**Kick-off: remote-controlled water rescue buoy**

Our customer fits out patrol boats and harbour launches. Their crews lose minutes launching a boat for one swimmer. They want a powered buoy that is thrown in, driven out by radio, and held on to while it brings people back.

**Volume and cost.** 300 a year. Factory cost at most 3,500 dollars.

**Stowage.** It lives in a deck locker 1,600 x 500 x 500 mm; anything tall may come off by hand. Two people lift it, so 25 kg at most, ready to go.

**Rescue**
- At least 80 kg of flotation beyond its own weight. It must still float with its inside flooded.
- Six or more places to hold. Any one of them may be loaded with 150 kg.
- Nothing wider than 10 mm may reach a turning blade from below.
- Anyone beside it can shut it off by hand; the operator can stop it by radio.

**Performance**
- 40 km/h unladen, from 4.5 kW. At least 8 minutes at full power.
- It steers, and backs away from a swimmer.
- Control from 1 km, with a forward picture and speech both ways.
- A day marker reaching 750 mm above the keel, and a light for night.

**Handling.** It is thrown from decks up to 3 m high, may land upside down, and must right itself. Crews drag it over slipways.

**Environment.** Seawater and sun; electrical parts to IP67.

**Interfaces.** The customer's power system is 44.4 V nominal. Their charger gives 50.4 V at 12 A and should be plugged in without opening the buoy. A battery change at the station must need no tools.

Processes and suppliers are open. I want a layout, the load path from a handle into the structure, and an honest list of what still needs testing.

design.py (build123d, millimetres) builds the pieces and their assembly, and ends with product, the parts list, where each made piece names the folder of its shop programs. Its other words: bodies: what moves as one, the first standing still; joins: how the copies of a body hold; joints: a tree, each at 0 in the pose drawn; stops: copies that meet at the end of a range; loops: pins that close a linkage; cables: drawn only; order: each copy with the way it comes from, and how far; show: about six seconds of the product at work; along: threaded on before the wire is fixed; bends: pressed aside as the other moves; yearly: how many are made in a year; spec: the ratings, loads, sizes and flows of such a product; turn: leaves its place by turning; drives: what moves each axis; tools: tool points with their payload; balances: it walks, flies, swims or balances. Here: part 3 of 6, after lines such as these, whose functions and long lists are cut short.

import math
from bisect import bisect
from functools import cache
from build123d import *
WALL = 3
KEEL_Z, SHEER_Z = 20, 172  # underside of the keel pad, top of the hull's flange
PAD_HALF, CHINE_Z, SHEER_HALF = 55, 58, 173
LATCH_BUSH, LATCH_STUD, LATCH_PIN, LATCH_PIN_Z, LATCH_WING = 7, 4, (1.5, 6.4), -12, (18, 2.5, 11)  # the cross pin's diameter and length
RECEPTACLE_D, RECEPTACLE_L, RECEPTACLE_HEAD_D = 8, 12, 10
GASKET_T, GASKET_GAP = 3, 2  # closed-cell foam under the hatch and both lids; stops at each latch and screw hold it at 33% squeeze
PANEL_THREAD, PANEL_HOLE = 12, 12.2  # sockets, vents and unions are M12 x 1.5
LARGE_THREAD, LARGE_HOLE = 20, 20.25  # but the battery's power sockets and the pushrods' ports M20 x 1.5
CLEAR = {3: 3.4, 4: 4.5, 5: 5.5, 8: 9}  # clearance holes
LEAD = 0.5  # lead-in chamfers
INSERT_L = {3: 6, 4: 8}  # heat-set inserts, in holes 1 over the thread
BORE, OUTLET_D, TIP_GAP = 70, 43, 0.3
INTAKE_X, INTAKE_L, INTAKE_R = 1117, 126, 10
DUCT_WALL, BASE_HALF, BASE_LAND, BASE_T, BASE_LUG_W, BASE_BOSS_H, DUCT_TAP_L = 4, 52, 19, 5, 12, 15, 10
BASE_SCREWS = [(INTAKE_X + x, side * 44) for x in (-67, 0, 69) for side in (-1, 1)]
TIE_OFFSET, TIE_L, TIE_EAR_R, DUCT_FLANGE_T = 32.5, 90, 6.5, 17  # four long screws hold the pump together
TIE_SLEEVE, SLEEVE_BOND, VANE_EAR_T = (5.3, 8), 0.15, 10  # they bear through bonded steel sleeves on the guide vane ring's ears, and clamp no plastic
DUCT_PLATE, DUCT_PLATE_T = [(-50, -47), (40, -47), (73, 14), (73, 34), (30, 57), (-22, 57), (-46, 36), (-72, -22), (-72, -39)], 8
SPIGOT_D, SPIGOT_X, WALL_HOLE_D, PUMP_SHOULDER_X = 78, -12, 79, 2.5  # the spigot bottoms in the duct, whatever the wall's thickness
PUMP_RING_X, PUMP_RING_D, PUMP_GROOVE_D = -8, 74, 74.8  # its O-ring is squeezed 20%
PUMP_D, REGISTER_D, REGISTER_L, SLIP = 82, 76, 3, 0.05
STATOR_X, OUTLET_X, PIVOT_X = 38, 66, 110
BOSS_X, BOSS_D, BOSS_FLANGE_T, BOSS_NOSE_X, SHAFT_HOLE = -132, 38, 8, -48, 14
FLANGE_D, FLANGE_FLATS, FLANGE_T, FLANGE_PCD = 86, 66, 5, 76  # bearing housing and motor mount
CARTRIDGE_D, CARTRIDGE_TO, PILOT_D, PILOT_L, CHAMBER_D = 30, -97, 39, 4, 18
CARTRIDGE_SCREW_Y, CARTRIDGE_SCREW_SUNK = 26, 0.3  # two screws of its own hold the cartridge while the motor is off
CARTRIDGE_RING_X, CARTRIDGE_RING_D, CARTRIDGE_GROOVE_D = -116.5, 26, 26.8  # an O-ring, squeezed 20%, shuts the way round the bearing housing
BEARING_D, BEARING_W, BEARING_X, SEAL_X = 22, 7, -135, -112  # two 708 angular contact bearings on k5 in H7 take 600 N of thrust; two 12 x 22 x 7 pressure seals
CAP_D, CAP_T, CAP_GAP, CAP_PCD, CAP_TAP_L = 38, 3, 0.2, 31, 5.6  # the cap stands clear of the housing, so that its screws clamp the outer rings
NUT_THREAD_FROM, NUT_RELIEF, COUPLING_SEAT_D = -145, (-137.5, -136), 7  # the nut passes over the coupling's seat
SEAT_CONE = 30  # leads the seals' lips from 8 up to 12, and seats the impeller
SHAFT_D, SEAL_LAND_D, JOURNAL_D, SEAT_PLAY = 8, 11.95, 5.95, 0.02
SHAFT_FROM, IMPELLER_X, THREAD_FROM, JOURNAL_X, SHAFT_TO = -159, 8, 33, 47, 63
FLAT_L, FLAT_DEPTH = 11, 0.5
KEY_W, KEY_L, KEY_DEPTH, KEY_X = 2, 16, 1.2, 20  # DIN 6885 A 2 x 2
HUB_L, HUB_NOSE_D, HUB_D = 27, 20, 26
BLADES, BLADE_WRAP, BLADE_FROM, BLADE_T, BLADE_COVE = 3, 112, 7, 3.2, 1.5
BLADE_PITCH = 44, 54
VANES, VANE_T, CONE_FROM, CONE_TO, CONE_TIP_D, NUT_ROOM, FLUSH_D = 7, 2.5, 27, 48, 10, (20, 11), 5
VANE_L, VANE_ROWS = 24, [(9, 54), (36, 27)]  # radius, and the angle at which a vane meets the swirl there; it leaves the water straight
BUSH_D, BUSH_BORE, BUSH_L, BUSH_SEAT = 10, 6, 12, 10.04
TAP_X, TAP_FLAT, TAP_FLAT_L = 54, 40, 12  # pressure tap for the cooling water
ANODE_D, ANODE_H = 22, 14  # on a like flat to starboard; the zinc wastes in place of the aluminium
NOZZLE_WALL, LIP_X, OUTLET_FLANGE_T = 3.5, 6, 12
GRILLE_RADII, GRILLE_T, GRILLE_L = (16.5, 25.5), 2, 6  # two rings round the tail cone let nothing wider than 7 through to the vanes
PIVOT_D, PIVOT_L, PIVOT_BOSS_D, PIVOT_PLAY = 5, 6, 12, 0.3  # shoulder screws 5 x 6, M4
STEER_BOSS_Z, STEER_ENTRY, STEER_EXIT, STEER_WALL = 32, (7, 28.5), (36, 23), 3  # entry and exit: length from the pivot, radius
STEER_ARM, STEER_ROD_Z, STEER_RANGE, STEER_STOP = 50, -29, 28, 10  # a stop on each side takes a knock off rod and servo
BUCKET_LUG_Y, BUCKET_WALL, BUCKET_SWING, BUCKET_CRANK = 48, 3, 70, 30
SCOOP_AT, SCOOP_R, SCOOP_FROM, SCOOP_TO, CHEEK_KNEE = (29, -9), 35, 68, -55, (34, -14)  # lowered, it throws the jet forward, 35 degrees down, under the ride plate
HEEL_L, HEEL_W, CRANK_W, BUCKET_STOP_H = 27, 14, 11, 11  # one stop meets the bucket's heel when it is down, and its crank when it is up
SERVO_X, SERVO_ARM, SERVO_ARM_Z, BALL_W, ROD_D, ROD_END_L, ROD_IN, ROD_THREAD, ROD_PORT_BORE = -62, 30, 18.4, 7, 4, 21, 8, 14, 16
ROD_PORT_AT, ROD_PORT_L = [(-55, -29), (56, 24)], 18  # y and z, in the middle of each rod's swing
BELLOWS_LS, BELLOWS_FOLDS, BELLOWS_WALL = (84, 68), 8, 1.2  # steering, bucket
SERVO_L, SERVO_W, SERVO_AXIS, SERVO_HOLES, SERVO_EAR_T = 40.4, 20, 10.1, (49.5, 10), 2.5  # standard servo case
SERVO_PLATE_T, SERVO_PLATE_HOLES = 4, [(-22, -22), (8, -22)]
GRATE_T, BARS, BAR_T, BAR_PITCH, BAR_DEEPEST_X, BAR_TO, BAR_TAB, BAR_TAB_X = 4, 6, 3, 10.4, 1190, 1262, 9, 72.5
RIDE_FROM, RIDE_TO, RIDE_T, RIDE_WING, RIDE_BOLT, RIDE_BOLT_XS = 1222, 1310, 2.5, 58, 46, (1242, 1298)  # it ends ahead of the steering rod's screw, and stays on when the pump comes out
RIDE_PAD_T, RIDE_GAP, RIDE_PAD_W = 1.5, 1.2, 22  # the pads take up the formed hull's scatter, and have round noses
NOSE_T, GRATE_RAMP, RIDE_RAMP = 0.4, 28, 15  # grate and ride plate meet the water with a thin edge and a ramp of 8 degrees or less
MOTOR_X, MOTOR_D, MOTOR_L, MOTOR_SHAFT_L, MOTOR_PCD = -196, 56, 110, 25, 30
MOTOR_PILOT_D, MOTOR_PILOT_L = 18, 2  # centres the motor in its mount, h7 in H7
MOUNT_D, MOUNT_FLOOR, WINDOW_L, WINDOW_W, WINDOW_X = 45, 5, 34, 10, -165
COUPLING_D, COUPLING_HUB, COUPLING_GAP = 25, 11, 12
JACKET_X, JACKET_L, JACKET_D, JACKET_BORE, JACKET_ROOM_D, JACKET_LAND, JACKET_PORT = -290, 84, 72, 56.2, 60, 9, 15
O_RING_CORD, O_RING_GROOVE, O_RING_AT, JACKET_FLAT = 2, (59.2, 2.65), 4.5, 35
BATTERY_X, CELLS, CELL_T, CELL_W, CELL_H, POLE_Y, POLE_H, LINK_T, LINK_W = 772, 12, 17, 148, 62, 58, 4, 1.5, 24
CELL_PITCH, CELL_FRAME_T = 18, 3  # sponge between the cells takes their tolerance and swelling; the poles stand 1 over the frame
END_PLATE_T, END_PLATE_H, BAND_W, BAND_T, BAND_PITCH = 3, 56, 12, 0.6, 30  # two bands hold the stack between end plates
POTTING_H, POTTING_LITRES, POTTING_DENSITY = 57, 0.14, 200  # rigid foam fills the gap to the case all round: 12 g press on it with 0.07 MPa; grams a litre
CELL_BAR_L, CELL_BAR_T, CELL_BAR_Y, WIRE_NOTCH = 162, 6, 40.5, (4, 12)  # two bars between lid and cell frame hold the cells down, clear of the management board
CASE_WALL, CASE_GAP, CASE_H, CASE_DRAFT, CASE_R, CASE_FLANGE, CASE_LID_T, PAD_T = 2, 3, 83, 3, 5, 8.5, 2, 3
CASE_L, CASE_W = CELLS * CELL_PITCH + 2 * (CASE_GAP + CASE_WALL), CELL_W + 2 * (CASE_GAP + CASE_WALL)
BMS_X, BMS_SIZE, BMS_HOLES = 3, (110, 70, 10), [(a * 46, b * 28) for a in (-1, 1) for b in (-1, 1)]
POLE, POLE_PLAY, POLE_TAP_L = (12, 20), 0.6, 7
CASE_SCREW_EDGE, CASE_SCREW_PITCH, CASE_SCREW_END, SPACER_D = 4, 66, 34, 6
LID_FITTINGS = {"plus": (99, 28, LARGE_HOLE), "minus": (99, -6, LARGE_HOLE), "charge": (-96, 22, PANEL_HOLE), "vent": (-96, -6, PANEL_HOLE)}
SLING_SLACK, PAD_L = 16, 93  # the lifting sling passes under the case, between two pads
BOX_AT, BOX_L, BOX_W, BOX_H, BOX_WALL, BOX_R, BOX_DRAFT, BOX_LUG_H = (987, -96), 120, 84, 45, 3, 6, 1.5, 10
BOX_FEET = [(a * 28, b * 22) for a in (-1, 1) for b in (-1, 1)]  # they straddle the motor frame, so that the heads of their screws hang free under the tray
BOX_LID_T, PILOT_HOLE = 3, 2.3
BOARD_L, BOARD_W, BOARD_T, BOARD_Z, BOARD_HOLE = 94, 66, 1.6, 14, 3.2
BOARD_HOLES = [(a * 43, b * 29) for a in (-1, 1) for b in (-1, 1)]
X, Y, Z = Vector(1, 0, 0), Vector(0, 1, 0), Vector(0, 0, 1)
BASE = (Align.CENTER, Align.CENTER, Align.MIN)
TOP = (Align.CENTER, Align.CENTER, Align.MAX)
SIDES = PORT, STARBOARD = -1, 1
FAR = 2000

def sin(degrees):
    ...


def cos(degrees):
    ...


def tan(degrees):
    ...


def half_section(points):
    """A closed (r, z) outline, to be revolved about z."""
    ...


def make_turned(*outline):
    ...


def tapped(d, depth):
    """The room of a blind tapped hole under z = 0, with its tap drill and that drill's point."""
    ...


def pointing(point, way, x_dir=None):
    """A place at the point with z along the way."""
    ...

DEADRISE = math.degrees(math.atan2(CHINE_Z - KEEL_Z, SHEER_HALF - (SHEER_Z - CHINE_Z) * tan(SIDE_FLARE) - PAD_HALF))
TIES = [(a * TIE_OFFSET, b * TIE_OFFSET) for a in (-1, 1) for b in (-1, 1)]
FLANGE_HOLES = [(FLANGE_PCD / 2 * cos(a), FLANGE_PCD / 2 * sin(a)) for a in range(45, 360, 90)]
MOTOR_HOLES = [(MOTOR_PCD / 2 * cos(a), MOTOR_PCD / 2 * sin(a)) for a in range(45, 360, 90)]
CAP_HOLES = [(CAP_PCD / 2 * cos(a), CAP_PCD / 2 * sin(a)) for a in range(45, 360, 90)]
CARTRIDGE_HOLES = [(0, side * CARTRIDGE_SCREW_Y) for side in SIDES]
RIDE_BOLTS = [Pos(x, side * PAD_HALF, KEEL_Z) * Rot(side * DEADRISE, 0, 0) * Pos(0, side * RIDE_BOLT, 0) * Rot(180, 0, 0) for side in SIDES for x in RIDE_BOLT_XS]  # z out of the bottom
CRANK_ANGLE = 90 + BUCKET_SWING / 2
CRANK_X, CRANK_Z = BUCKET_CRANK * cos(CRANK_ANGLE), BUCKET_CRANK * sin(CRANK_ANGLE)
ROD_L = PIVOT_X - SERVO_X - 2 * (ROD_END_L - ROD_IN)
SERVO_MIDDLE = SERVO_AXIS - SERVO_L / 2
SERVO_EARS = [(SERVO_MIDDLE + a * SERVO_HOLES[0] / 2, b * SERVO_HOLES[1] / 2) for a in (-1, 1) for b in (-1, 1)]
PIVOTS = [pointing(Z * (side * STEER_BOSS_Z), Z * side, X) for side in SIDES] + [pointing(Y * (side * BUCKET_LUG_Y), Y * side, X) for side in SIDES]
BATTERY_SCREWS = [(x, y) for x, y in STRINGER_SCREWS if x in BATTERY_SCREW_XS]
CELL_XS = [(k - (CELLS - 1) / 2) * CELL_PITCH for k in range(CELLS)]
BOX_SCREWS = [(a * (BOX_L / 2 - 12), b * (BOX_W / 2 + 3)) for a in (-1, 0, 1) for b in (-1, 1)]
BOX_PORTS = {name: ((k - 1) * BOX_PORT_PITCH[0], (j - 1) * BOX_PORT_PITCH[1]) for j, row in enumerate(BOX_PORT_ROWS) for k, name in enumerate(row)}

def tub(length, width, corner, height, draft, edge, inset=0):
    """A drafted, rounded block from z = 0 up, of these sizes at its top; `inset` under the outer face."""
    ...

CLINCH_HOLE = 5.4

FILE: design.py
BAR_YS = [(k - (BARS - 1) / 2) * BAR_PITCH for k in range(BARS)]
GRATE_Z = KEEL_Z - GRATE_T
COUNTERSINK_D = 9  # ISO 10642 M4


def ramp_plane(thick, length):
    """The face of a ramp on a plate's underside, from the plate's leading edge on the hull's side; z points out of the metal."""
    return Pos(0, 0, -NOSE_T) * Rot(0, math.degrees(math.atan2(thick - NOSE_T, length)), 0) * Rot(180, 0, 0)


GRATE_NOSE = Pos(-INTAKE_L / 2 - BASE_LAND - GRATE_RAMP, 0, GRATE_T) * ramp_plane(GRATE_T, GRATE_RAMP)


def make_grate_frame():
    with BuildPart() as frame:
        with BuildSketch():
            with Locations((-GRATE_RAMP / 2, 0)):
                RectangleRounded(INTAKE_L + 2 * BASE_LAND + GRATE_RAMP, 2 * BASE_HALF, 8)
            RectangleRounded(INTAKE_L, BORE, INTAKE_R, mode=Mode.SUBTRACT)
            with Locations(*[(way * BAR_TAB_X, y) for way in (-1, 1) for y in BAR_YS]):
                Rectangle(BAR_TAB + 0.3, BAR_T + 0.3, mode=Mode.SUBTRACT)
        extrude(amount=GRATE_T)
        split(bisect_by=Plane(GRATE_NOSE), keep=Keep.BOTTOM)
        with Locations(*[Location((x - INTAKE_X, y, 0), (180, 0, 0)) for x, y in BASE_SCREWS]):
            CounterSinkHole(CLEAR[4] / 2, COUNTERSINK_D / 2, counter_sink_angle=90)
    return frame.part


def make_grate_bar():
    """Drawn flat: y is up in the boat."""
    front = INTAKE_X - BAR_TAB_X - BAR_TAB / 2
    with BuildPart() as bar:
        with BuildSketch():
            with BuildLine():
                Polyline((front, GRATE_Z - NOSE_T), (front, GRATE_Z), (BAR_TO, GRATE_Z), (BAR_TO, GRATE_Z - 4))
                JernArc((BAR_DEEPEST_X, 0), (1, 0), ((BAR_TO - BAR_DEEPEST_X) ** 2 + (GRATE_Z - 4) ** 2) / (2 * (GRATE_Z - 4)), 2 * math.degrees(math.atan2(GRATE_Z - 4, BAR_TO - BAR_DEEPEST_X)))
                TangentArc((BAR_DEEPEST_X, 0), (front, GRATE_Z - NOSE_T), tangent=(-1, 0))
            make_face()
            with Locations(*[(INTAKE_X + way * BAR_TAB_X, GRATE_Z) for way in (-1, 1)]):
                Rectangle(BAR_TAB, GRATE_T - 1, align=(Align.CENTER, Align.MIN))
        extrude(amount=BAR_T)
    return bar.part


RIDE_Z = KEEL_Z - RIDE_GAP / cos(DEADRISE)
RIDE_NOSES = [Pos(RIDE_FROM, k * PAD_HALF, RIDE_Z) * Rot(k * DEADRISE, 0, 0) * Pos(0, k * RIDE_WING / 2, 0) * ramp_plane(RIDE_T, RIDE_RAMP) for k in (-1, 0, 1)]


def make_ride_pad():
    """Seals one wing of the ride plate to the hull; the origin is at the first bolt."""
    with BuildPart() as pad:
        with BuildSketch():
            with Locations(((RIDE_FROM + RIDE_TO) / 2 - RIDE_BOLT_XS[0], 0)):
                RectangleRounded(RIDE_TO - RIDE_FROM - 4, RIDE_PAD_W, RIDE_PAD_W / 2 - 1)
            with Locations(*[(x - RIDE_BOLT_XS[0], 0) for x in RIDE_BOLT_XS]):
                Circle(CLEAR[4] / 2, mode=Mode.SUBTRACT)
        extrude(amount=RIDE_PAD_T)
    return pad.part


def make_ride_plate():
    wing = Vector(PAD_HALF + RIDE_WING * cos(DEADRISE), RIDE_Z + RIDE_WING * sin(DEADRISE))
    with BuildPart() as plate:
        with BuildSketch(Plane.YZ.offset(RIDE_FROM)):
            with BuildLine():
                FilletPolyline((-wing.X, wing.Y), (-PAD_HALF, RIDE_Z), (PAD_HALF, RIDE_Z), (wing.X, wing.Y), radius=2 * RIDE_T)
                offset(amount=RIDE_T, side=Side.RIGHT)
            make_face()
        extrude(amount=RIDE_TO - RIDE_FROM, dir=X)
        for nose in RIDE_NOSES:
            split(bisect_by=Plane(nose), keep=Keep.BOTTOM)
        with Locations(*RIDE_BOLTS):
            Cylinder(CLEAR[4] / 2, 4 * RIDE_T, mode=Mode.SUBTRACT)
    return plate.part


# ---------------------------------------------------------------- shaft line; z is the length along the shaft

BEARING_SHOULDER = BEARING_X + 2 * BEARING_W
HOUSING_FROM = BOSS_X - FLANGE_T - PILOT_L
CAP_FROM, CAP_SPIGOT_D = HOUSING_FROM - CAP_GAP - CAP_T, BEARING_D - 2 * SLIP
SEAT_CONE_L = (SEAL_LAND_D - SHAFT_D + SEAT_PLAY) / 2 / tan(SEAT_CONE)
CARTRIDGE_SINK_D = COUNTERSINK_D + 2 * CARTRIDGE_SCREW_SUNK


def make_bearing_housing():
    seat, body, pilot = BEARING_D / 2, CARTRIDGE_D / 2 - 0.1, (PILOT_D - SLIP) / 2
    with BuildPart() as housing:
        revolve(half_section([
            (seat + LEAD, HOUSING_FROM), (pilot - LEAD, HOUSING_FROM), (pilot, HOUSING_FROM + LEAD), (pilot, BOSS_X - FLANGE_T), (FLANGE_D / 2, BOSS_X - FLANGE_T), (FLANGE_D / 2, BOSS_X),
            (body, BOSS_X), (body, CARTRIDGE_TO - LEAD), (body - LEAD, CARTRIDGE_TO), (seat + LEAD, CARTRIDGE_TO), (seat, CARTRIDGE_TO - 2 * LEAD), (seat, SEAL_X), (CHAMBER_D / 2, SEAL_X),
            (CHAMBER_D / 2, BEARING_SHOULDER), (seat, BEARING_SHOULDER), (seat, HOUSING_FROM + LEAD)]), Axis.Z)
        Box(FLANGE_FLATS, FLANGE_FLATS, FAR, mode=Mode.INTERSECT)
        with BuildSketch(Plane.XY.offset(CARTRIDGE_RING_X)):
            Circle(CARTRIDGE_D / 2)
            Circle(CARTRIDGE_GROOVE_D / 2, mode=Mode.SUBTRACT)
        extrude(amount=O_RING_GROOVE[1] / 2, both=True, mode=Mode.SUBTRACT)
        with Locations(*[(*hole, BOSS_X) for hole in FLANGE_HOLES]):
            Hole(CLEAR[4] / 2)
        with Locations(*[pointing((*hole, BOSS_X - FLANGE_T), -Z) for hole in CARTRIDGE_HOLES]):
            CounterSinkHole(CLEAR[4] / 2, CARTRIDGE_SINK_D / 2, FLANGE_T, 90)
        add([pointing((*hole, HOUSING_FROM), -Z) * tapped(3, CAP_TAP_L) for hole in CAP_HOLES], mode=Mode.SUBTRACT)
    return housing.part


def make_bearing_cap():
    bore, spigot, rim = CHAMBER_D / 2, CAP_SPIGOT_D / 2, CAP_D / 2
    with BuildPart() as cap:
        revolve(half_section([(bore, CAP_FROM), (rim - LEAD, CAP_FROM), (rim, CAP_FROM + LEAD), (rim, CAP_FROM + CAP_T), (spigot, CAP_FROM + CAP_T),
                              (spigot, BEARING_X - 0.3), (spigot - 0.3, BEARING_X), (bore, BEARING_X)]), Axis.Z)
        with Locations(*[(*hole, CAP_FROM + CAP_T) for hole in CAP_HOLES]):
            Hole(CLEAR[3] / 2)
    return cap.part


def make_shaft():
    r, land, seat, journal, stub = SHAFT_D / 2, SEAL_LAND_D / 2, (SHAFT_D - SEAT_PLAY) / 2, JOURNAL_D / 2, COUPLING_SEAT_D / 2
    with BuildPart() as shaft:
        revolve(half_section([
            (0, SHAFT_FROM), (stub - LEAD, SHAFT_FROM), (stub, SHAFT_FROM + LEAD), (stub, NUT_THREAD_FROM), (r, NUT_THREAD_FROM + LEAD),
            (r, NUT_RELIEF[0]), (stub, NUT_RELIEF[0]), (stub, NUT_RELIEF[1]), (r - 0.2, NUT_RELIEF[1]), (r, NUT_RELIEF[1] + LEAD),
            (r, BEARING_SHOULDER), (land - 0.3, BEARING_SHOULDER), (land, BEARING_SHOULDER + 1), (land, IMPELLER_X), (seat, IMPELLER_X + SEAT_CONE_L), (seat, JOURNAL_X - 1), (journal, JOURNAL_X),
            (journal, SHAFT_TO - LEAD), (journal - LEAD, SHAFT_TO), (0, SHAFT_TO)]), Axis.Z)
        with Locations((FLAT_DEPTH - stub, 0, SHAFT_FROM)):  # for the coupling's set screw
            Box(r, SHAFT_D, FLAT_L, align=(Align.MAX, Align.CENTER, Align.MIN), mode=Mode.SUBTRACT)
        with BuildSketch(Plane((KEY_DEPTH - r, 0, KEY_X), Z, -X)):
            SlotOverall(KEY_L, KEY_W)
        extrude(amount=r, mode=Mode.SUBTRACT)
    return shaft.part


def blade_height(t):
    """Of a blade's middle, from its leading edge at 0 to its trailing edge at 1."""
    first, last = BLADE_PITCH
    return BLADE_FROM + BLADE_WRAP / 360 * t * (first + (last - first) * t / 2)


def impeller_blades(tip):
    sections = []
    for t in (k / 8 for k in range(9)):
        z, half = blade_height(t), BLADE_T / 2 * (0.55 + 1.8 * t * (1 - t))
        with BuildLine(Plane.XZ) as section:
            for way in (-1, 1):  # each face runs into the hub in a cove
                cove, foot = (HUB_D / 2 + BLADE_COVE, z + way * 1.2 * half), (HUB_D / 2 - 0.2, z + way * (1.2 * half + BLADE_COVE / 2 + 0.2))
                Polyline((tip, z + way * 0.8 * half), cove)
                TangentArc(cove, foot, tangent=(-1, 0))
                Polyline(foot, (HUB_NOSE_D / 2, z))
            Line((tip, z - 0.8 * half), (tip, z + 0.8 * half))
        sections.append(section.wire().rotate(Axis.Z, BLADE_WRAP * t))
    blade = Solid.make_loft(sections)
    return [blade.rotate(Axis.Z, 360 / BLADES * k) for k in range(BLADES)]


KEYWAY_TO = SHAFT_D / 2 + KEY_W - KEY_DEPTH + 0.2


def impeller_casting(stock=0, stub=0):
    """With `stock` on its nose, and a `stub` behind its hub."""
    with BuildPart() as casting:
        revolve(half_section([(0, -stock), (HUB_NOSE_D / 2 - stock, -stock), (HUB_D / 2, (HUB_D - HUB_NOSE_D) / 2), (HUB_D / 2, HUB_L + stub), (0, HUB_L + stub)]), Axis.Z)
        add(impeller_blades(BORE / 2 + 0.5))
    return casting.part


def make_impeller():
    with BuildPart() as impeller:
        add(impeller_casting())
        Cylinder(BORE / 2 - TIP_GAP, HUB_L, align=BASE, mode=Mode.INTERSECT)
        Hole(SHAFT_D / 2)
        Cone(SEAL_LAND_D / 2, (SHAFT_D - SEAT_PLAY) / 2, SEAT_CONE_L, align=BASE, mode=Mode.SUBTRACT)
        Box(KEYWAY_TO, KEY_W, HUB_L, align=(Align.MIN, Align.CENTER, Align.MIN), mode=Mode.SUBTRACT)
    return impeller.part


def make_impeller_housing():
    r, spigot, socket = BORE / 2, (SPIGOT_D - SLIP) / 2, REGISTER_D / 2
    with BuildPart() as housing:
        revolve(half_section([
            (r, SPIGOT_X), (spigot - LEAD, SPIGOT_X), (spigot, SPIGOT_X + LEAD), (spigot, PUMP_SHOULDER_X), (PUMP_D / 2, PUMP_SHOULDER_X),
            (PUMP_D / 2, STATOR_X), (socket + LEAD, STATOR_X), (socket, STATOR_X - LEAD), (socket, STATOR_X - REGISTER_L - 0.2), (r, STATOR_X - REGISTER_L - 0.2)]), Axis.Z)
        with BuildSketch(Plane.XY.offset(PUMP_RING_X)):
            Circle(PUMP_D / 2)
            Circle(PUMP_GROOVE_D / 2, mode=Mode.SUBTRACT)
        extrude(amount=O_RING_GROOVE[1] / 2, both=True, mode=Mode.SUBTRACT)
    return housing.part


def vane_section(radius, angle):
    """An arc that starts at this angle to the shaft and ends along it."""
    lean, start = VANE_L * tan(angle / 2), (STATOR_X + OUTLET_X - VANE_L + VANE_T) / 2
    with BuildSketch(Plane.YZ.offset(radius)) as section:
        with BuildLine() as camber:
            TangentArc((-lean / 2, start + VANE_L - VANE_T), (lean / 2, start), tangent=(0, -1))
        SlotArc(camber.edge(), VANE_T)
    return section.sketch.face()


def stator_vanes():
    """The hub with its tail cone, and the vanes that reach into the ring."""
    vane = Solid.make_loft([vane_section(*row).outer_wire() for row in VANE_ROWS])
    with BuildPart() as vanes:
        revolve(half_section([(0, STATOR_X), (HUB_D / 2, STATOR_X), (HUB_D / 2, STATOR_X + CONE_FROM), (CONE_TIP_D / 2, STATOR_X + CONE_TO), (0, STATOR_X + CONE_TO)]), Axis.Z)
        add([vane.rotate(Axis.Z, 360 / VANES * k) for k in range(VANES)])
    return vanes.part


BUSH_X = STATOR_X + NUT_ROOM[1]
STATOR_TAPS = [pointing(way * TAP_FLAT + Z * TAP_X, way, Z) for way in (-X, Y)]  # for the cooling water and the anode


def tie_ears():
    """The pump's round outline with an ear for each tie screw."""
    with BuildSketch() as outline:
        Circle(PUMP_D / 2)
        with PolarLocations(TIE_OFFSET * math.sqrt(2) - 4, 4, 45):
            SlotCenterToCenter(8, 2 * TIE_EAR_R)
    return outline.sketch


def stator_ears(stock=0):
    with BuildPart() as ears:
        with BuildSketch(Plane.XY.offset(OUTLET_X - VANE_EAR_T)):
            add(tie_ears())
            Circle(BORE / 2, mode=Mode.SUBTRACT)
        extrude(amount=VANE_EAR_T + stock)
    return ears.part


def make_stator():
    r, spigot = BORE / 2, (REGISTER_D - SLIP) / 2
    front, back = STATOR_X - REGISTER_L, OUTLET_X + REGISTER_L
    with BuildPart() as stator:
        revolve(half_section([(r, front), (spigot - LEAD, front), (spigot, front + LEAD), (spigot, STATOR_X), (PUMP_D / 2, STATOR_X), (PUMP_D / 2, OUTLET_X), (spigot, OUTLET_X), (spigot, back - LEAD), (spigot - LEAD, back), (r, back)]), Axis.Z)
        add([stator_ears(), stator_vanes()])
        with Locations(*TIES):
            Cylinder(CLEAR[5] / 2, OUTLET_X, align=BASE, mode=Mode.SUBTRACT)
        with Locations(Location((0, 0, STATOR_X), (180, 0, 0))):
            CounterBoreHole(BUSH_SEAT / 2, NUT_ROOM[0] / 2, NUT_ROOM[1], NUT_ROOM[1] + BUSH_L)
            Hole(BUSH_BORE / 2 + 0.5, SHAFT_TO + 3 - STATOR_X)
            Hole(FLUSH_D / 2)  # lets water through the bush
        with Locations(*STATOR_TAPS):
            Box(TAP_FLAT_L, PUMP_D / 3, 5, align=BASE, mode=Mode.SUBTRACT)
            Cylinder(2.5, 8, align=TOP, mode=Mode.SUBTRACT)
    return stator.part


def make_motor_mount():
    floor, back = MOTOR_X + MOUNT_FLOOR, BOSS_X - FLANGE_T
    with BuildPart() as mount:
        revolve(half_section([(MOTOR_PILOT_D / 2, MOTOR_X), (MOUNT_D / 2 - LEAD, MOTOR_X), (MOUNT_D / 2, MOTOR_X + LEAD), (MOUNT_D / 2, back - FLANGE_T), (FLANGE_D / 2, back - FLANGE_T), (FLANGE_D / 2, back),
                              (PILOT_D / 2 + LEAD, back), (PILOT_D / 2, back - LEAD), (PILOT_D / 2, floor), (MOTOR_PILOT_D / 2, floor)]), Axis.Z)
        Box(FLANGE_FLATS, FLANGE_FLATS, FAR, mode=Mode.INTERSECT)
        with Locations(*[(*hole, back) for hole in FLANGE_HOLES], *[(*hole, floor) for hole in MOTOR_HOLES]):
            Cylinder(CLEAR[4] / 2, FLANGE_T, align=TOP, mode=Mode.SUBTRACT)
        with BuildSketch(Plane((0, 0, WINDOW_X), Z, -X)):  # reaches the coupling's set screws
            SlotOverall(WINDOW_L, WINDOW_W)
        extrude(amount=MOUNT_D, mode=Mode.SUBTRACT)
    return mount.part


def make_water_jacket():
    with BuildPart() as jacket:
        Cylinder(JACKET_D / 2, JACKET_L, align=BASE)
        Hole(JACKET_BORE / 2)
        chamfer(jacket.edges().filter_by(GeomType.CIRCLE), LEAD)
        with Locations((0, 0, JACKET_L / 2)):
            Cylinder(JACKET_ROOM_D / 2, JACKET_L - 2 * JACKET_LAND, mode=Mode.SUBTRACT)
        with Locations((0, 0, O_RING_AT), (0, 0, JACKET_L - O_RING_AT)):
            Cylinder(O_RING_GROOVE[0] / 2, O_RING_GROOVE[1], mode=Mode.SUBTRACT)
        with Locations(*[pointing((-JACKET_FLAT, 0, z), -X, Z) for z in (JACKET_PORT, JACKET_L - JACKET_PORT)]):
            Box(TAP_FLAT_L, JACKET_D, 5, align=BASE, mode=Mode.SUBTRACT)
            Cylinder(2.5, 8, align=TOP, mode=Mode.SUBTRACT)
    return jacket.part


# ---------------------------------------------------------------- outlet, steering and reverse; drawn about the pivot, x aft


def make_outlet_nozzle():
    start, throat, r = OUTLET_X - PIVOT_X, -10, OUTLET_D / 2
    mouth = start + REGISTER_L + 0.2
    with BuildPart() as outlet:
        with BuildSketch(Plane.YZ.offset(start)):
            add(tie_ears())
        extrude(amount=OUTLET_FLANGE_T)
        with BuildSketch(Plane.XY):
            with BuildLine():
                Polyline((throat, r + NOZZLE_WALL), (LIP_X, r + NOZZLE_WALL), (LIP_X, 0), (mouth, 0), (mouth, BORE / 2 + NOZZLE_WALL + 1))
                Spline((mouth, BORE / 2 + NOZZLE_WALL + 1), (throat, r + NOZZLE_WALL), tangents=((1, -0.1), (1, 0)))
            make_face()
        revolve(axis=Axis.X)
        Cylinder(PIVOT_BOSS_D / 2, 2 * STEER_BOSS_Z)
        with BuildSketch(*[Plane((0, side * BUCKET_LUG_Y, 0), X, Y * -side) for side in SIDES]):  # arms for the bucket
            Circle(HEEL_W / 2)
            Rectangle(-start, HEEL_W, align=(Align.MAX, Align.CENTER))
        extrude(amount=10)
        with BuildSketch(Plane.XZ.offset(-BUCKET_LUG_Y - PIVOT_L)):  # the bucket's stop
            low, high = HEEL_W / 2, HEEL_W / 2 + BUCKET_STOP_H
            Polygon((-HEEL_L, low), *[((z * cos(CRANK_ANGLE) - CRANK_W / 2) / sin(CRANK_ANGLE), z) for z in (low, high)], (-HEEL_L, high), align=None)
        extrude(amount=10 + PIVOT_L)
        with Locations(*[Rot(0, 0, side * STEER_RANGE) * Pos(STEER_ENTRY[0], side * STEER_ENTRY[1], 0) for side in SIDES]):  # the steering nozzle's stops
            Box(STEER_STOP, STEER_STOP, STEER_STOP, align=(Align.MAX, Align.CENTER, Align.CENTER))
        with BuildSketch(Plane.XY):  # the water's way, and the socket for the stator
            with BuildLine():
                Polyline((throat, r), (LIP_X, r), (LIP_X, 0), (start, 0), (start, REGISTER_D / 2 + 0.4), (start + LEAD, REGISTER_D / 2 + 0.1), (mouth, REGISTER_D / 2 + 0.1), (mouth, BORE / 2))
                Spline((mouth, BORE / 2), (throat, r), tangents=((1, -0.1), (1, 0)))
            make_face()
        revolve(axis=Axis.X, mode=Mode.SUBTRACT)
        with BuildSketch(Plane.YZ.offset(start + OUTLET_FLANGE_T - 1)):  # the grille, on spokes that end in the flange
            (inner, outer), half = GRILLE_RADII, GRILLE_T / 2
            Circle(outer + half)
            Circle(outer - half, mode=Mode.SUBTRACT)
            Circle(inner + half)
            for turn in (0, 60, 120):
                Rectangle(REGISTER_D, GRILLE_T, rotation=turn)
            Circle(inner - half, mode=Mode.SUBTRACT)
        extrude(amount=-GRILLE_L)
        with Locations(*[pointing((start + OUTLET_FLANGE_T, y, z), X) for y, z in TIES]):
            Cylinder(TIE_SLEEVE[1] / 2 + SLEEVE_BOND, OUTLET_FLANGE_T, align=TOP, mode=Mode.SUBTRACT)
        with Locations(*PIVOTS):
            Cylinder(2.5, INSERT_L[4] + 0.8, align=TOP, mode=Mode.SUBTRACT)
    return outlet.part


def make_steering_nozzle():
    (x0, r0), (x1, r1) = STEER_ENTRY, STEER_EXIT
    arm_z = STEER_ROD_Z + BALL_W / 2
    with BuildPart() as nozzle:
        with Locations(pointing((x0, 0, 0), X)):
            Cone(r0 + STEER_WALL, r1 + STEER_WALL, x1 - x0, align=BASE)
        for pivot in PIVOTS[:2]:
            with BuildSketch(Plane(pivot).offset(PIVOT_PLAY)):
                Circle(8)
                Rectangle(22, 16, align=(Align.MIN, Align.CENTER))
                Circle((PIVOT_D + PIVOT_PLAY) / 2, mode=Mode.SUBTRACT)
            extrude(amount=PIVOT_L - 2 * PIVOT_PLAY)
            with Locations(pivot * Pos(x0 + 0.5, 0, 1)):
                Box(21.5 - x0, 16, 9, align=(Align.MIN, Align.CENTER, Align.MAX))
        with BuildSketch(Plane.XY.offset(arm_z)):  # tiller arm
            Polygon((x0 + 1, -8), (x0 + 1, -27), (-5, 2 - STEER_ARM), (5, -2 - STEER_ARM), (24, -20), (24, -8), align=None)
            with Locations((0, -STEER_ARM)):
                Circle(5.5)
                Circle(2, mode=Mode.SUBTRACT)
        extrude(amount=INSERT_L[3])
        with Locations(pointing((x0, 0, 0), X)):
            Cone(r0, r1, x1 - x0, align=BASE, mode=Mode.SUBTRACT)
    return nozzle.part


def scoop_arc(radius):
    """Start, middle and end of an arc about the scoop's centre."""
    return [Vector(SCOOP_AT) + Vector(cos(angle), sin(angle)) * radius for angle in (SCOOP_FROM, (SCOOP_FROM + SCOOP_TO) / 2, SCOOP_TO)]


def make_reverse_bucket():
    """Drawn lowered: a scoop between two cheeks; the starboard cheek has the crank and the heel."""
    inner, outer = BUCKET_LUG_Y + PIVOT_PLAY, BUCKET_LUG_Y + PIVOT_L - PIVOT_PLAY
    top, middle, lip = scoop_arc(SCOOP_R + BUCKET_WALL / 2)
    pin = Vector(CRANK_X, CRANK_Z).rotate(Axis.Z, -BUCKET_SWING)
    with BuildPart() as bucket:
        with BuildSketch(Plane.XZ):
            with BuildLine() as arc:
                ThreePointArc(top, middle, lip)
            SlotArc(arc.edge(), BUCKET_WALL)
        extrude(amount=outer, both=True)
        for side in SIDES:
            with BuildSketch(Plane.XZ.offset(inner if side == PORT else -outer)):
                with BuildLine():
                    Polyline(top, pin if side == STARBOARD else (0, 8), (0, 0), (0, -8), CHEEK_KNEE, lip)
                    ThreePointArc(lip, middle, top)
                make_face()
                Circle(8)
                if side == STARBOARD:
                    SlotCenterPoint(pin / 2, pin, CRANK_W)
                    Rectangle(HEEL_L, HEEL_W, align=(Align.MAX, Align.CENTER))
                Circle((PIVOT_D + PIVOT_PLAY) / 2, mode=Mode.SUBTRACT)
            extrude(amount=outer - inner)
        with Locations(pointing((pin.X, BUCKET_LUG_Y + PIVOT_L, pin.Y), Y)):
            Cylinder(5, INSERT_L[3], align=TOP)
            Cylinder(2, INSERT_L[3], align=TOP, mode=Mode.SUBTRACT)
    return bucket.part


def make_servo_plate():
    with BuildPart() as plate:
        with BuildSketch():
            with Locations((SERVO_MIDDLE, -6.5)):
                RectangleRounded(SERVO_HOLES[0] + 12, 45, 4)
            with Locations((SERVO_MIDDLE, 0)):
                Rectangle(SERVO_L + 0.5, SERVO_W + 0.5, mode=Mode.SUBTRACT)
            with Locations(*SERVO_EARS):
                Circle(2, mode=Mode.SUBTRACT)
            with Locations(*SERVO_PLATE_HOLES):
                Circle(CLEAR[4] / 2, mode=Mode.SUBTRACT)
        extrude(amount=-SERVO_PLATE_T)
    return plate.part


def make_pushrod():
    with BuildPart() as rod:
        Cylinder(ROD_D / 2, ROD_L, align=BASE)
    return rod.part


# ---------------------------------------------------------------- battery and control box

CASE_RIM_L, CASE_RIM_W = (round(size + 2 * (CASE_H * tan(CASE_DRAFT) + CASE_FLANGE)) for size in (CASE_L, CASE_W))
CASE_SCREWS = [(k * CASE_SCREW_PITCH, side * (CASE_RIM_W / 2 - CASE_SCREW_EDGE)) for side in SIDES for k in (-1.5, -0.5, 0.5, 1.5)]
CASE_SCREWS += [(way * (CASE_RIM_L / 2 - CASE_SCREW_EDGE), side * CASE_SCREW_END) for way in (-1, 1) for side in SIDES]
POLES = [(x, side * POLE_Y) for x in CELL_XS for side in SIDES]
STACK_L, CELL_BAR_H = CELL_XS[-1] - CELL_XS[0] + CELL_T, CASE_H - CASE_WALL - CELL_H - CELL_FRAME_T
STACK_MIDDLE = Pos(0, 0, CASE_WALL + CELL_H / 2)  # from the case's underside
END_PLATES = [STACK_MIDDLE * pointing(X * (way * STACK_L / 2), X * way, Y) for way in (-1, 1)]

STACK_BANDS = [STACK_MIDDLE * Pos(0, 0, way * BAND_PITCH / 2) for way in (-1, 1)]


def case_body(inset):
    """Upside down, as it is formed."""
    return tub(CASE_L, CASE_W, CASE_R + 1, CASE_H, CASE_DRAFT, CASE_R, inset)


def case_inside(height, gap=0):
    """The case's inner outline, so far above its underside."""
    grow = height * tan(CASE_DRAFT) - CASE_WALL - gap
    return RectangleRounded(CASE_L + 2 * grow, CASE_W + 2 * grow, CASE_R + 1 + grow)


def case_outline():
    with BuildSketch() as outline:
        RectangleRounded(CASE_RIM_L, CASE_RIM_W, 14)
        with Locations(*CASE_SCREWS):
            Circle(CLEAR[3] / 2, mode=Mode.SUBTRACT)
    return outline.sketch


def make_battery_case():
    with BuildPart() as case:
        extrude(case_outline(), CASE_WALL)
        add(case_body(0))
        add(case_body(CASE_WALL), mode=Mode.SUBTRACT)
    return case.part


def make_battery_gasket():
    outline = case_inside(CASE_H, -3.5) - case_inside(CASE_H, 1.5)  # inside the screws
    with BuildPart() as gasket:
        extrude(outline, GASKET_T)
    return gasket.part


def make_battery_lid():
    with BuildPart() as lid:
        extrude(case_outline(), CASE_LID_T)
        for x, y, d in LID_FITTINGS.values():
            with Locations((x, y)):
                Hole(d / 2)
        with Locations(*[(BMS_X + x, y) for x, y in BMS_HOLES]):
            Hole(CLEAR[3] / 2)
    return lid.part


def make_cell_frame():
    """Lies on the cells' shoulders, and keeps links and leads off their cans."""
    outline = case_inside(CASE_WALL + CELL_H, 0.3)
    with BuildPart() as frame:
        extrude(outline, CELL_FRAME_T)
        with Locations(*POLES):
            Box(POLE[0] + POLE_PLAY, POLE[1] + POLE_PLAY, POLE_H, align=BASE, mode=Mode.SUBTRACT)
    return frame.part


def make_cell_link():
    with BuildPart() as link:
        with BuildSketch():
            RectangleRounded(2 * CELL_PITCH - 4, LINK_W, 3)
            with GridLocations(CELL_PITCH, 0, 2, 1):
                Circle(CLEAR[4] / 2, mode=Mode.SUBTRACT)
        extrude(amount=LINK_T)
    return link.part


def make_cell_spacer():
    with BuildPart() as spacer:
        with BuildSketch():
            RectangleRounded(CELL_W - 6, CELL_H - 4, 3)
        extrude(amount=CELL_PITCH - CELL_T)
    return spacer.part


def make_end_plate():
    with BuildPart() as plate:
        with BuildSketch():
            RectangleRounded(CELL_W, END_PLATE_H, 3)
        extrude(amount=END_PLATE_T)
    return plate.part


def make_stack_band():
    length = STACK_L + 2 * END_PLATE_T
    with BuildPart() as hoop:
        with BuildSketch():
            RectangleRounded(length + 2 * BAND_T, CELL_W + 2 * BAND_T, BAND_T)
            Rectangle(length, CELL_W, mode=Mode.SUBTRACT)
        extrude(amount=BAND_W / 2, both=True)
    return hoop.part


def make_cell_potting():
    """Poured round the banded stack; it bonds to cells and case, and stays under the cells' shoulders."""
    room, bands = Pos(0, 0, CASE_H) * Rot(180, 0, 0) * case_body(CASE_WALL), [place * make_stack_band() for place in STACK_BANDS]
    plates = [place * make_end_plate() for place in END_PLATES]
    with BuildPart() as potting:
        add(room)
        split(bisect_by=Plane.XY.offset(CASE_WALL + POTTING_H), keep=Keep.BOTTOM)
        Box(STACK_L, CELL_W, CASE_H, align=BASE, mode=Mode.SUBTRACT)
        add(plates + bands, mode=Mode.SUBTRACT)
    return potting.part


def make_cell_bar():
    """Drawn flat: y is up. The sense wires pass through its notches."""
    with BuildPart() as bar:
        with BuildSketch():
            Rectangle(CELL_BAR_L, CELL_BAR_H, align=(Align.CENTER, Align.MIN))
            with GridLocations(CELL_PITCH, 0, CELLS - 3, 1):
                SlotOverall(*WIRE_NOTCH[::-1], rotation=90, mode=Mode.SUBTRACT)
        extrude(amount=CELL_BAR_T)
    return bar.part


def make_cell_pad():
    """Between a cell bar and the lid."""
    with BuildPart() as pad:
        with BuildSketch():
            RectangleRounded(CELL_BAR_L, CELL_BAR_T + 2, 2)
        extrude(amount=GASKET_T)
    return pad.part


def make_battery_pad():
    """Under one end of the case, whose middle is the origin."""
    with BuildPart() as pad:
        with BuildSketch():
            with Locations((CASE_L / 2 - 4, 0)):
                RectangleRounded(PAD_L, CASE_W - 8, 8, align=(Align.MAX, Align.CENTER))
            with Locations(*[(x - BATTERY_X, y) for x, y in BATTERY_SCREWS]):
                Circle(5, mode=Mode.SUBTRACT)
        extrude(amount=PAD_T)
    return pad.part


def box_top():
    """The outline of the box's rim, with six lugs for the lid's screws."""
    with BuildSketch() as top:
        RectangleRounded(BOX_L, BOX_W, BOX_R)
        with Locations(*[(x, y - math.copysign(2.5, y)) for x, y in BOX_SCREWS]):
            SlotCenterToCenter(6, 8, rotation=90)
        with Locations(*BOX_SCREWS):
            Circle(CLEAR[3] / 2, mode=Mode.SUBTRACT)
    return top.sketch


def box_body(inset):
    with BuildPart() as body:
        with BuildSketch(Plane.XY.offset(BOX_H)):
            RectangleRounded(BOX_L - 2 * inset, BOX_W - 2 * inset, BOX_R - inset)
        extrude(amount=inset - BOX_H, taper=BOX_DRAFT)
    return body.part


def make_control_box():
    with BuildPart() as box:
        add(box_body(0))
        with BuildSketch(Plane.XY.offset(BOX_H)):
            with Locations(*[(x, y - math.copysign(2.5, y)) for x, y in BOX_SCREWS]):
                SlotCenterToCenter(6, 7, rotation=90)
        extrude(amount=-BOX_LUG_H, taper=BOX_DRAFT)
        add(box_body(BOX_WALL), mode=Mode.SUBTRACT)
        with Locations(*[(*hole, BOX_H) for hole in BOX_SCREWS]):  # collars that stop the lid
            Cone(SPACER_D / 2, SPACER_D / 2 - 0.1, GASKET_GAP, align=BASE)
            Cone(PILOT_HOLE / 2 + 0.06, PILOT_HOLE / 2 + 0.16, GASKET_GAP, align=BASE, mode=Mode.SUBTRACT)
        for holes, top in ((BOARD_HOLES, BOARD_Z), (BOX_FEET, BOX_LUG_H + 1)):
            with BuildSketch(Plane.XY.offset(BOX_WALL)):
                with Locations(*holes):
                    Circle(3.3)
            extrude(amount=top - BOX_WALL, taper=BOX_DRAFT)
        with Locations(*[(*hole, BOARD_Z) for hole in BOARD_HOLES], *[(*hole, BOX_H) for hole in BOX_SCREWS]):
            Cone(PILOT_HOLE / 2 - 0.06, PILOT_HOLE / 2 + 0.06, BOX_LUG_H, align=TOP, mode=Mode.SUBTRACT)
        with Locations(*BOX_FEET):
            Cone(PILOT_HOLE / 2 + 0.06, PILOT_HOLE / 2 - 0.06, BOX_LUG_H - 1, align=BASE, mode=Mode.SUBTRACT)
    return box.part


def make_box_gasket():
    with BuildPart() as gasket:
        with BuildSketch():
            RectangleRounded(BOX_L, BOX_W, BOX_R)
            RectangleRounded(BOX_L - 2 * BOX_WALL - 2, BOX_W - 2 * BOX_WALL - 2, BOX_R - BOX_WALL - 1, mode=Mode.SUBTRACT)
        extrude(amount=GASKET_T)
    return gasket.part


def make_box_lid():
    with BuildPart() as lid:
        extrude(box_top(), BOX_LID_T)
        with Locations(*BOX_PORTS.values()):
            Hole(PANEL_HOLE / 2)
    return lid.part


def make_control_board():
    with BuildPart() as board:
        with BuildSketch():
            Rectangle(BOARD_L, BOARD_W)
            with Locations(*BOARD_HOLES):
                Circle(BOARD_HOLE / 2, mode=Mode.SUBTRACT)
        extrude(amount=BOARD_T)
    return board.part


# ---------------------------------------------------------------- bought parts, to their catalogue sizes

SCREW_HEADS = {("ISO4762", 3): (5.5, 3, 2.5), ("ISO4762", 4): (7, 4, 3), ("ISO4762", 5): (8.5, 5, 4), ("ISO7380", 3): (5.7, 1.65, 2), ("ISO7380", 4): (7.6, 2.2, 2.5),
               ("ISO10642", 3): (6.72, 1.86, 2), ("ISO10642", 4): (8.96, 2.48, 2.5), ("TAPPING", 2.9): (5.5, 2.4, 2), ("ISO4026", 4): (4, 0, 2)}  # diameter, height, key


def make_screw(standard, d, length):
    across, high, key = SCREW_HEADS[standard, d]
    r, rim = d / 2, across / 2
    heads = {"ISO4762": [(r, 0), (rim, 0), (rim, 0.9 * high), (0.9 * rim, high), (0, high)], "ISO10642": [(r, -high), (rim, 0), (0, 0)], "ISO4026": [(r, 0), (0, 0)]}
    head = heads.get(standard, [(r, 0), (rim, 0), (rim, 0.2 * high), (0.8 * rim, 0.65 * high), (0.45 * rim, high), (0, high)])
    with BuildPart() as screw:
        revolve(half_section([(0, -length), (0.78 * r, -length), (r, 0.12 * d - length), *head]), Axis.Z)
        with BuildSketch(Plane.XY.offset(head[-1][1])):
            RegularPolygon(key / 2, 6, major_radius=False)
        extrude(amount=-0.45 * d, mode=Mode.SUBTRACT)
    return screw.part


def make_nut(d, flats, high, collar=0):
    with BuildPart() as nut:
        with BuildSketch():
            RegularPolygon(flats / 2, 6, major_radius=False)
        extrude(amount=high)
        if collar:
            Cylinder(0.47 * flats, high + collar, align=BASE)
        Hole(d / 2)
    return nut.part


def make_ring(bore, outside, high, align=BASE):
    """Washers, inserts, bushes and bearing rings."""
    with BuildPart() as ring:
        Cylinder(outside / 2, high, align=align)
        Hole(bore / 2)
    return ring.part


def make_clinch_nut():
    return make_turned((2, -0.9), (CLINCH_HOLE / 2, -0.9), (CLINCH_HOLE / 2, 0), (3.95, 0), (3.95, 2), (2, 2))


def make_latch_receptacle():
    """Blind, and set in the coaming like a rivet nut; its head stops the hatch."""
    r, head, bore, room = RECEPTACLE_D / 2, RECEPTACLE_HEAD_D / 2, LATCH_STUD / 2 + 0.1, LATCH_PIN[1] / 2 + 0.2
    ledge, floor = GASKET_GAP + WALL + LATCH_PIN_Z + LATCH_PIN[0] / 2, 1 - RECEPTACLE_L
    with BuildPart() as receptacle:
        revolve(half_section([(0, -RECEPTACLE_L), (r, -RECEPTACLE_L), (r, 0), (head, 0), (head, GASKET_GAP), (bore, GASKET_GAP), (bore, ledge), (room, ledge), (room, floor), (0, floor)]), Axis.Z)
        with BuildSketch(Plane.XY.offset(GASKET_GAP)):
            Rectangle(LATCH_PIN[0] + 0.3, 2 * room)
        extrude(amount=floor - GASKET_GAP, mode=Mode.SUBTRACT)
    return receptacle.part


def make_hatch_latch():
    """Drawn shut: a winged stud with a cross pin, captive in a bush that is pressed into the hatch."""
    stud, bush, tip = LATCH_STUD / 2, LATCH_BUSH / 2, LATCH_PIN_Z - 3
    with BuildPart() as latch:
        revolve(half_section([(0, tip), (stud - 1, tip), (stud, tip + 1), (stud, -WALL), (bush, -WALL), (bush, 0), (bush + 2, 0), (bush + 2, 2), (0, 2)]), Axis.Z)
        with BuildSketch(Plane.XZ):
            with Locations((0, LATCH_WING[2])):
                RectangleRounded(LATCH_WING[0], LATCH_WING[2] - 1, 4, align=(Align.CENTER, Align.MAX))
        extrude(amount=LATCH_WING[1] / 2, both=True)
        with Locations(pointing((0, 0, LATCH_PIN_Z), X)):
            Cylinder(LATCH_PIN[0] / 2, LATCH_PIN[1])
    return latch.part


def make_shoulder_screw():
    with BuildPart() as screw:
        revolve(half_section([(0, -8), (1.6, -8), (2, -7.6), (2, 0), (PIVOT_D / 2, 0), (PIVOT_D / 2, PIVOT_L), (4.5, PIVOT_L), (4.5, PIVOT_L + 4), (0, PIVOT_L + 4)]), Axis.Z)
        with BuildSketch(Plane.XY.offset(PIVOT_L + 4)):
            RegularPolygon(1.25, 6, major_radius=False)
        extrude(amount=-2, mode=Mode.SUBTRACT)
    return screw.part


def make_lip_seal():
    """The open side, with the spring, faces the water at +z."""
    return make_turned((10.6, 0), (11, 0.7), (11, 7), (9.4, 7), (9.4, 2), (7.9, 2), (7.8, 3.9), (8.4, 4.6), (7.9, 6.6), (7.4, 6.6), (SEAL_LAND_D / 2 - 0.1, 5), (6.9, 2), (7, 0))


def make_o_ring(bore):
    with BuildPart() as ring:
        Torus((bore + O_RING_CORD) / 2, O_RING_CORD / 2)
    return ring.part


def make_key():
    with BuildPart() as key:
        with BuildSketch():
            SlotOverall(KEY_L, KEY_W)
        extrude(amount=KEY_W)
    return key.part


def make_motor_stator():
    """Can, windings and end bells; the mounting face is z = 0."""
    r, bell, pilot = MOTOR_D / 2, 12, (MOTOR_PILOT_D - SEAT_PLAY) / 2
    with BuildPart() as stator:
        revolve(half_section([(4.05, MOTOR_PILOT_L), (pilot - LEAD, MOTOR_PILOT_L), (pilot, MOTOR_PILOT_L - LEAD), (pilot, 0), (r - 1, 0), (r, -1), (r, 1 - MOTOR_L), (r - 1, -MOTOR_L), (0, -MOTOR_L), (0, 3 - MOTOR_L), (4.05, 3 - MOTOR_L), (4.05, bell - MOTOR_L), (14, bell - MOTOR_L), (14, -bell), (4.05, -bell)]), Axis.Z)
        with Locations(*MOTOR_HOLES):
            Cylinder(2, 9, align=TOP, mode=Mode.SUBTRACT)
        with Locations(*MOTOR_TERMINALS):
            Cylinder(4, 9, align=TOP)
    return stator.part


MOTOR_TERMINALS = [pointing((-MOTOR_D / 2 - 4, 10 * k, 7 - MOTOR_L), -X) for k in (-1, 0, 1)]


def make_motor_rotor():
    r = SHAFT_D / 2
    with BuildPart() as rotor:
        revolve(half_section([(0, MOTOR_SHAFT_L), (r - LEAD, MOTOR_SHAFT_L), (r, MOTOR_SHAFT_L - LEAD), (r, -12.1), (13.5, -12.1), (13.5, 12.1 - MOTOR_L), (r, 12.1 - MOTOR_L), (r, 4 - MOTOR_L), (0, 4 - MOTOR_L)]), Axis.Z)
        with Locations((FLAT_DEPTH - r, 0, MOTOR_SHAFT_L)):
            Box(r, SHAFT_D, 15, align=(Align.MAX, Align.CENTER, Align.MAX), mode=Mode.SUBTRACT)
    return rotor.part


def jaws(start, high, span):
    """Two opposite sectors of the coupling, from this angle."""
    with BuildPart() as pair:
        for turn in (start, start + 180):
            revolve(half_section([(6, 0), (COUPLING_D / 2, 0), (COUPLING_D / 2, high), (6, high)]).rotate(Axis.Z, turn), Axis.Z, span)
    return pair.part


def make_coupling_hub(bore):
    """The jaws stand on z = 0; its set screws come from -x, onto the shaft's flat, and from +y."""
    with BuildPart() as hub:
        Cylinder(COUPLING_D / 2, COUPLING_HUB, align=TOP)
        Hole(bore / 2)
        add(jaws(15, COUPLING_GAP - 1, 60))
        with Locations(*[pointing((0, 0, -COUPLING_HUB / 2), way) for way in (-X, Y)]):
            Cylinder(2, COUPLING_D, align=BASE, mode=Mode.SUBTRACT)
    return hub.part


def make_coupling_spider():
    with BuildPart() as spider:
        Cylinder(COUPLING_D / 2 - 0.5, COUPLING_GAP, align=BASE)
        add([jaws(15, COUPLING_GAP, 60), jaws(105, COUPLING_GAP, 60)], mode=Mode.SUBTRACT)
    return spider.part


def make_servo_case():
    """The ears' underside is z = 0, the output's axis z."""
    with BuildPart() as case:
        with BuildSketch(Plane.XY.offset(10)):
            with Locations((SERVO_MIDDLE, 0)):
                RectangleRounded(SERVO_L, SERVO_W, 1)
        extrude(amount=-36.7)
        with BuildSketch():
            with Locations((SERVO_MIDDLE, 0)):
                RectangleRounded(54.5, SERVO_W, 1.6)
            with Locations(*SERVO_EARS):
                Circle(2.2, mode=Mode.SUBTRACT)
        extrude(amount=SERVO_EAR_T)
        Cylinder(6.5, 11.6, align=BASE)
        with Locations((0, 0, 11.6)):
            Cylinder(3.1, 2, align=TOP, mode=Mode.SUBTRACT)
    return case.part


SPLINE_D, SPLINE_TOP = 5.9, 15.4  # 25 teeth


def make_servo_output():
    return make_turned((0, 9.6), (SPLINE_D / 2, 9.6), (SPLINE_D / 2, SPLINE_TOP), (1.5, SPLINE_TOP), (1.5, 10.4), (0, 10.4))


def make_servo_arm(length):
    with BuildPart() as arm:
        with BuildSketch(Plane.XY.offset(SERVO_ARM_Z)):
            with Locations((length / 2, 0)):
                SlotCenterToCenter(length, 8)
            with Locations((length, 0)):
                Circle(1.5, mode=Mode.SUBTRACT)
        extrude(amount=-4)
        with Locations((0, 0, SERVO_ARM_Z)):
            Cylinder(5.5, 6.3, align=TOP)
            Hole(1.6)
        Cylinder(SPLINE_D / 2, SPLINE_TOP, align=BASE, mode=Mode.SUBTRACT)
    return arm.part


BALL_D, BALL_BORE = 9, 3


def make_rod_end():
    """The ball's bore lies along z, the shank along +x."""
    with BuildPart() as body:
        Cylinder(6.5, 5)
        with BuildSketch(Plane.YZ.offset(ROD_END_L)):
            RegularPolygon(3, 6, major_radius=False)
        extrude(amount=8 - ROD_END_L)
        with Locations((6.5, 0, 0)):
            Box(4, 5, 4.4)
        with Locations(pointing((ROD_END_L, 0, 0), X)):
            Cylinder(ROD_D / 2, 10, align=TOP, mode=Mode.SUBTRACT)
        Sphere(BALL_D / 2 + 0.03, mode=Mode.SUBTRACT)
    return body.part


def make_rod_end_ball():
    with BuildPart() as ball:
        Sphere(BALL_D / 2)
        Box(BALL_D, BALL_D, BALL_W, mode=Mode.INTERSECT)
        Hole(BALL_BORE / 2)
    return ball.part


def make_rod_port():
    """A hose tail with a bead; its sealing flange lies on the wall, and its thread draws the wall onto the duct."""
    r, bore, stud = LARGE_THREAD / 2, ROD_PORT_BORE / 2, -WALL - DUCT_PLATE_T
    with BuildPart() as port:
        revolve(half_section([(bore, stud), (r, stud), (r, 0), (13, 0), (13, 2), (r - 0.5, 2), (r - 0.5, ROD_PORT_L - 4), (r + 0.2, ROD_PORT_L - 4), (r - 0.7, ROD_PORT_L), (bore, ROD_PORT_L)]), Axis.Z)
        with BuildSketch(Plane.XY.offset(2)):
            RegularPolygon(11, 6, major_radius=False)
            Circle(bore, mode=Mode.SUBTRACT)
        extrude(amount=4)
    return port.part


CUFF_Z, CUFF_R = 7, LARGE_THREAD / 2 - 0.5 + BELLOWS_WALL


def make_bellows(length, offset):
    """Its cuff is clipped behind the port's bead; its neck, `offset` to the side, is shut on the rod by a ring of its own."""
    start, end, count = ROD_PORT_L + 1, length - 8, 2 * BELLOWS_FOLDS
    folds = [(13 - 4 * t - 3.5 * (k % 2), start + (end - start) * t, t) for k in range(count) for t in [k / (count - 1)]]  # radius, height, part of the offset
    cuff = [(CUFF_R, CUFF_Z, 0), (CUFF_R, ROD_PORT_L - 5, 0), (CUFF_R + 0.7, ROD_PORT_L - 4, 0)]
    outside = cuff + folds + [(r, length - back, 1) for r, back in ((3.4, 6), (3.4, 4.5), (4.4, 4), (4.4, 1), (3.4, 0))]
    inside = [(r - BELLOWS_WALL, z, t) for r, z, t in cuff + [(CUFF_R + 0.7, ROD_PORT_L, 0)] + folds] + [(ROD_D / 2 - 0.3, length - back, 1) for back in (6, 0)]
    with BuildPart() as bellows:
        for rows, mode in ((outside, Mode.ADD), (inside, Mode.SUBTRACT)):
            loft([Face(Wire.make_circle(r, Plane((offset[0] * t, offset[1] * t, z)))) for r, z, t in rows], ruled=True, mode=mode)
    return bellows.part


def make_anode():
    """A zinc button on an M5 stud."""
    r = ANODE_D / 2
    return make_turned((0, -ELBOW_STUD), (2.5, -ELBOW_STUD), (2.5, 0), (5, 0), (5, 1.5), (r, 1.5), (r, ANODE_H - 4), (r - 4, ANODE_H), (0, ANODE_H))


def barb(start, way):
    """Outline of a 4 mm hose tail, from its root."""
    return [(r, start + way * z) for r, z in [(2, 0), (2, 3), (2.4, 3), (1.9, 7), (2.4, 7), (1.9, 11)]]


ELBOW_Z, ELBOW_REACH, ELBOW_STUD = 7, 15, 5


def make_elbow():
    """M5 stud down from z = 0, hose tail along +x."""
    with BuildPart() as elbow:
        Box(8, 8, ELBOW_Z + 4, align=BASE)
        Cylinder(2.5, ELBOW_STUD, align=TOP)
        add(pointing((0, 0, ELBOW_Z), X) * make_turned((0, 4), *barb(4, 1), (0, ELBOW_REACH)))
        with Locations(pointing((0, 0, ELBOW_Z), X), Location((0, 0, ELBOW_Z + 1.3), (180, 0, 0))):
            Cylinder(1.25, 20, align=BASE, mode=Mode.SUBTRACT)
    return elbow.part


def make_hose_clip(bore, width):
    """A spring band, its ears toward +x."""
    with BuildPart() as clip:
        Cylinder(bore / 2 + 0.6, width)
        with Locations((bore / 2, 0)):
            Box(4, 2.4, width, align=(Align.MIN, Align.CENTER, Align.CENTER))
        Hole(bore / 2)
    return clip.part


PANEL_STUD = 9


def make_fitting(head, bore=0, tail=()):
    """A panel fitting: hexagon on z = 0 with its sealing ring, `head` above it, thread and `tail` behind."""
    end, r = tail[-1][1] if tail else -PANEL_STUD, PANEL_THREAD / 2
    with BuildPart() as fitting:
        revolve(half_section([(bore / 2, end), *tail[::-1], (r, -PANEL_STUD), (r, 4), *head, (bore / 2, head[-1][1])]), Axis.Z)
        with BuildSketch():
            RegularPolygon(1.25 * r, 6, major_radius=False)
            Circle(5, mode=Mode.SUBTRACT)
        extrude(amount=4)
    return fitting.part


SOCKET_H, LOCKNUT_H, PLUG_H, SOCKET_BODY_H = 18, 5, 32, 17.5
POWER_PLUG, SMALL_PLUG = (16, 26, 22, 36), (10, 16, 22, 30)  # socket's spigot, plug's diameter, height and reach of an angled cable entry
KEYS = {"plus": (0, 90), "minus": (0, 180), "small": (0,)}  # the flats of each kind: no plug fits the other pole


def plug_keys(spigot, kind):
    """The flats by which a plug fits its own socket only."""
    with BuildPart() as keys:
        with Locations(*[Rot(0, 0, angle) * Pos(1 - spigot / 2, 0, LOCKNUT_H) for angle in KEYS[kind]]):
            Box(2, spigot * 0.6, SOCKET_H - LOCKNUT_H, align=(Align.MAX, Align.CENTER, Align.MIN))
    return keys.part


def make_socket():
    r = SMALL_PLUG[0] / 2
    with BuildPart() as socket:
        add(make_fitting([(PANEL_THREAD / 2, LOCKNUT_H), (r, LOCKNUT_H), (r, SOCKET_H)]))
        add(plug_keys(2 * r, "small"), mode=Mode.SUBTRACT)
    return socket.part


def make_lid_socket(plug, thread, kind):
    """Wired from the side while the case is open; then it comes up through the lid, and is drawn onto its sealing ring from outside."""
    r, body, low = plug[0] / 2, thread / 2 + 3, -CASE_LID_T - SOCKET_BODY_H
    with BuildPart() as socket:
        revolve(half_section([(0, low), (body, low), (body, -CASE_LID_T), (thread / 2, -CASE_LID_T), (thread / 2, LOCKNUT_H), (r, LOCKNUT_H), (r, SOCKET_H), (0, SOCKET_H)]), Axis.Z)
        add(plug_keys(2 * r, kind), mode=Mode.SUBTRACT)
    return socket.part


def make_plug(plug, kind, angled=True):
    """Latched on its socket, whose place it shares; the cable leaves along +x, or straight up."""
    spigot, d, high, reach = plug
    top = high + spigot / 2 + 1 if angled else PLUG_H
    with BuildPart() as body:
        revolve(half_section([(spigot / 2, LOCKNUT_H), (d / 2, LOCKNUT_H), (d / 2, top - 2), (d / 2 - 2, top), (0, top), (0, SOCKET_H), (spigot / 2, SOCKET_H)]), Axis.Z)
        if angled:
            with Locations(pointing((reach, 0, high), X)):
                Cylinder(spigot / 2 - 1, reach - spigot / 2, align=TOP)
        add(plug_keys(spigot, kind))
    return body.part


def make_hose_union():
    return make_fitting(barb(4, 1), 2.5, barb(-PANEL_STUD, -1))


def make_intercom():
    with BuildPart() as intercom:
        add(make_fitting([(22, 4), (23, 5), (23, 24), (21, 26), (19, 26), (19, 25)]))
        with BuildSketch(Plane.XY.offset(25)):
            with PolarLocations(7, 6):
                Circle(1.8)
            with PolarLocations(14, 12):
                Circle(1.8)
        extrude(amount=-2, mode=Mode.SUBTRACT)
    return intercom.part


ANTENNA_SOCKET_H = 12
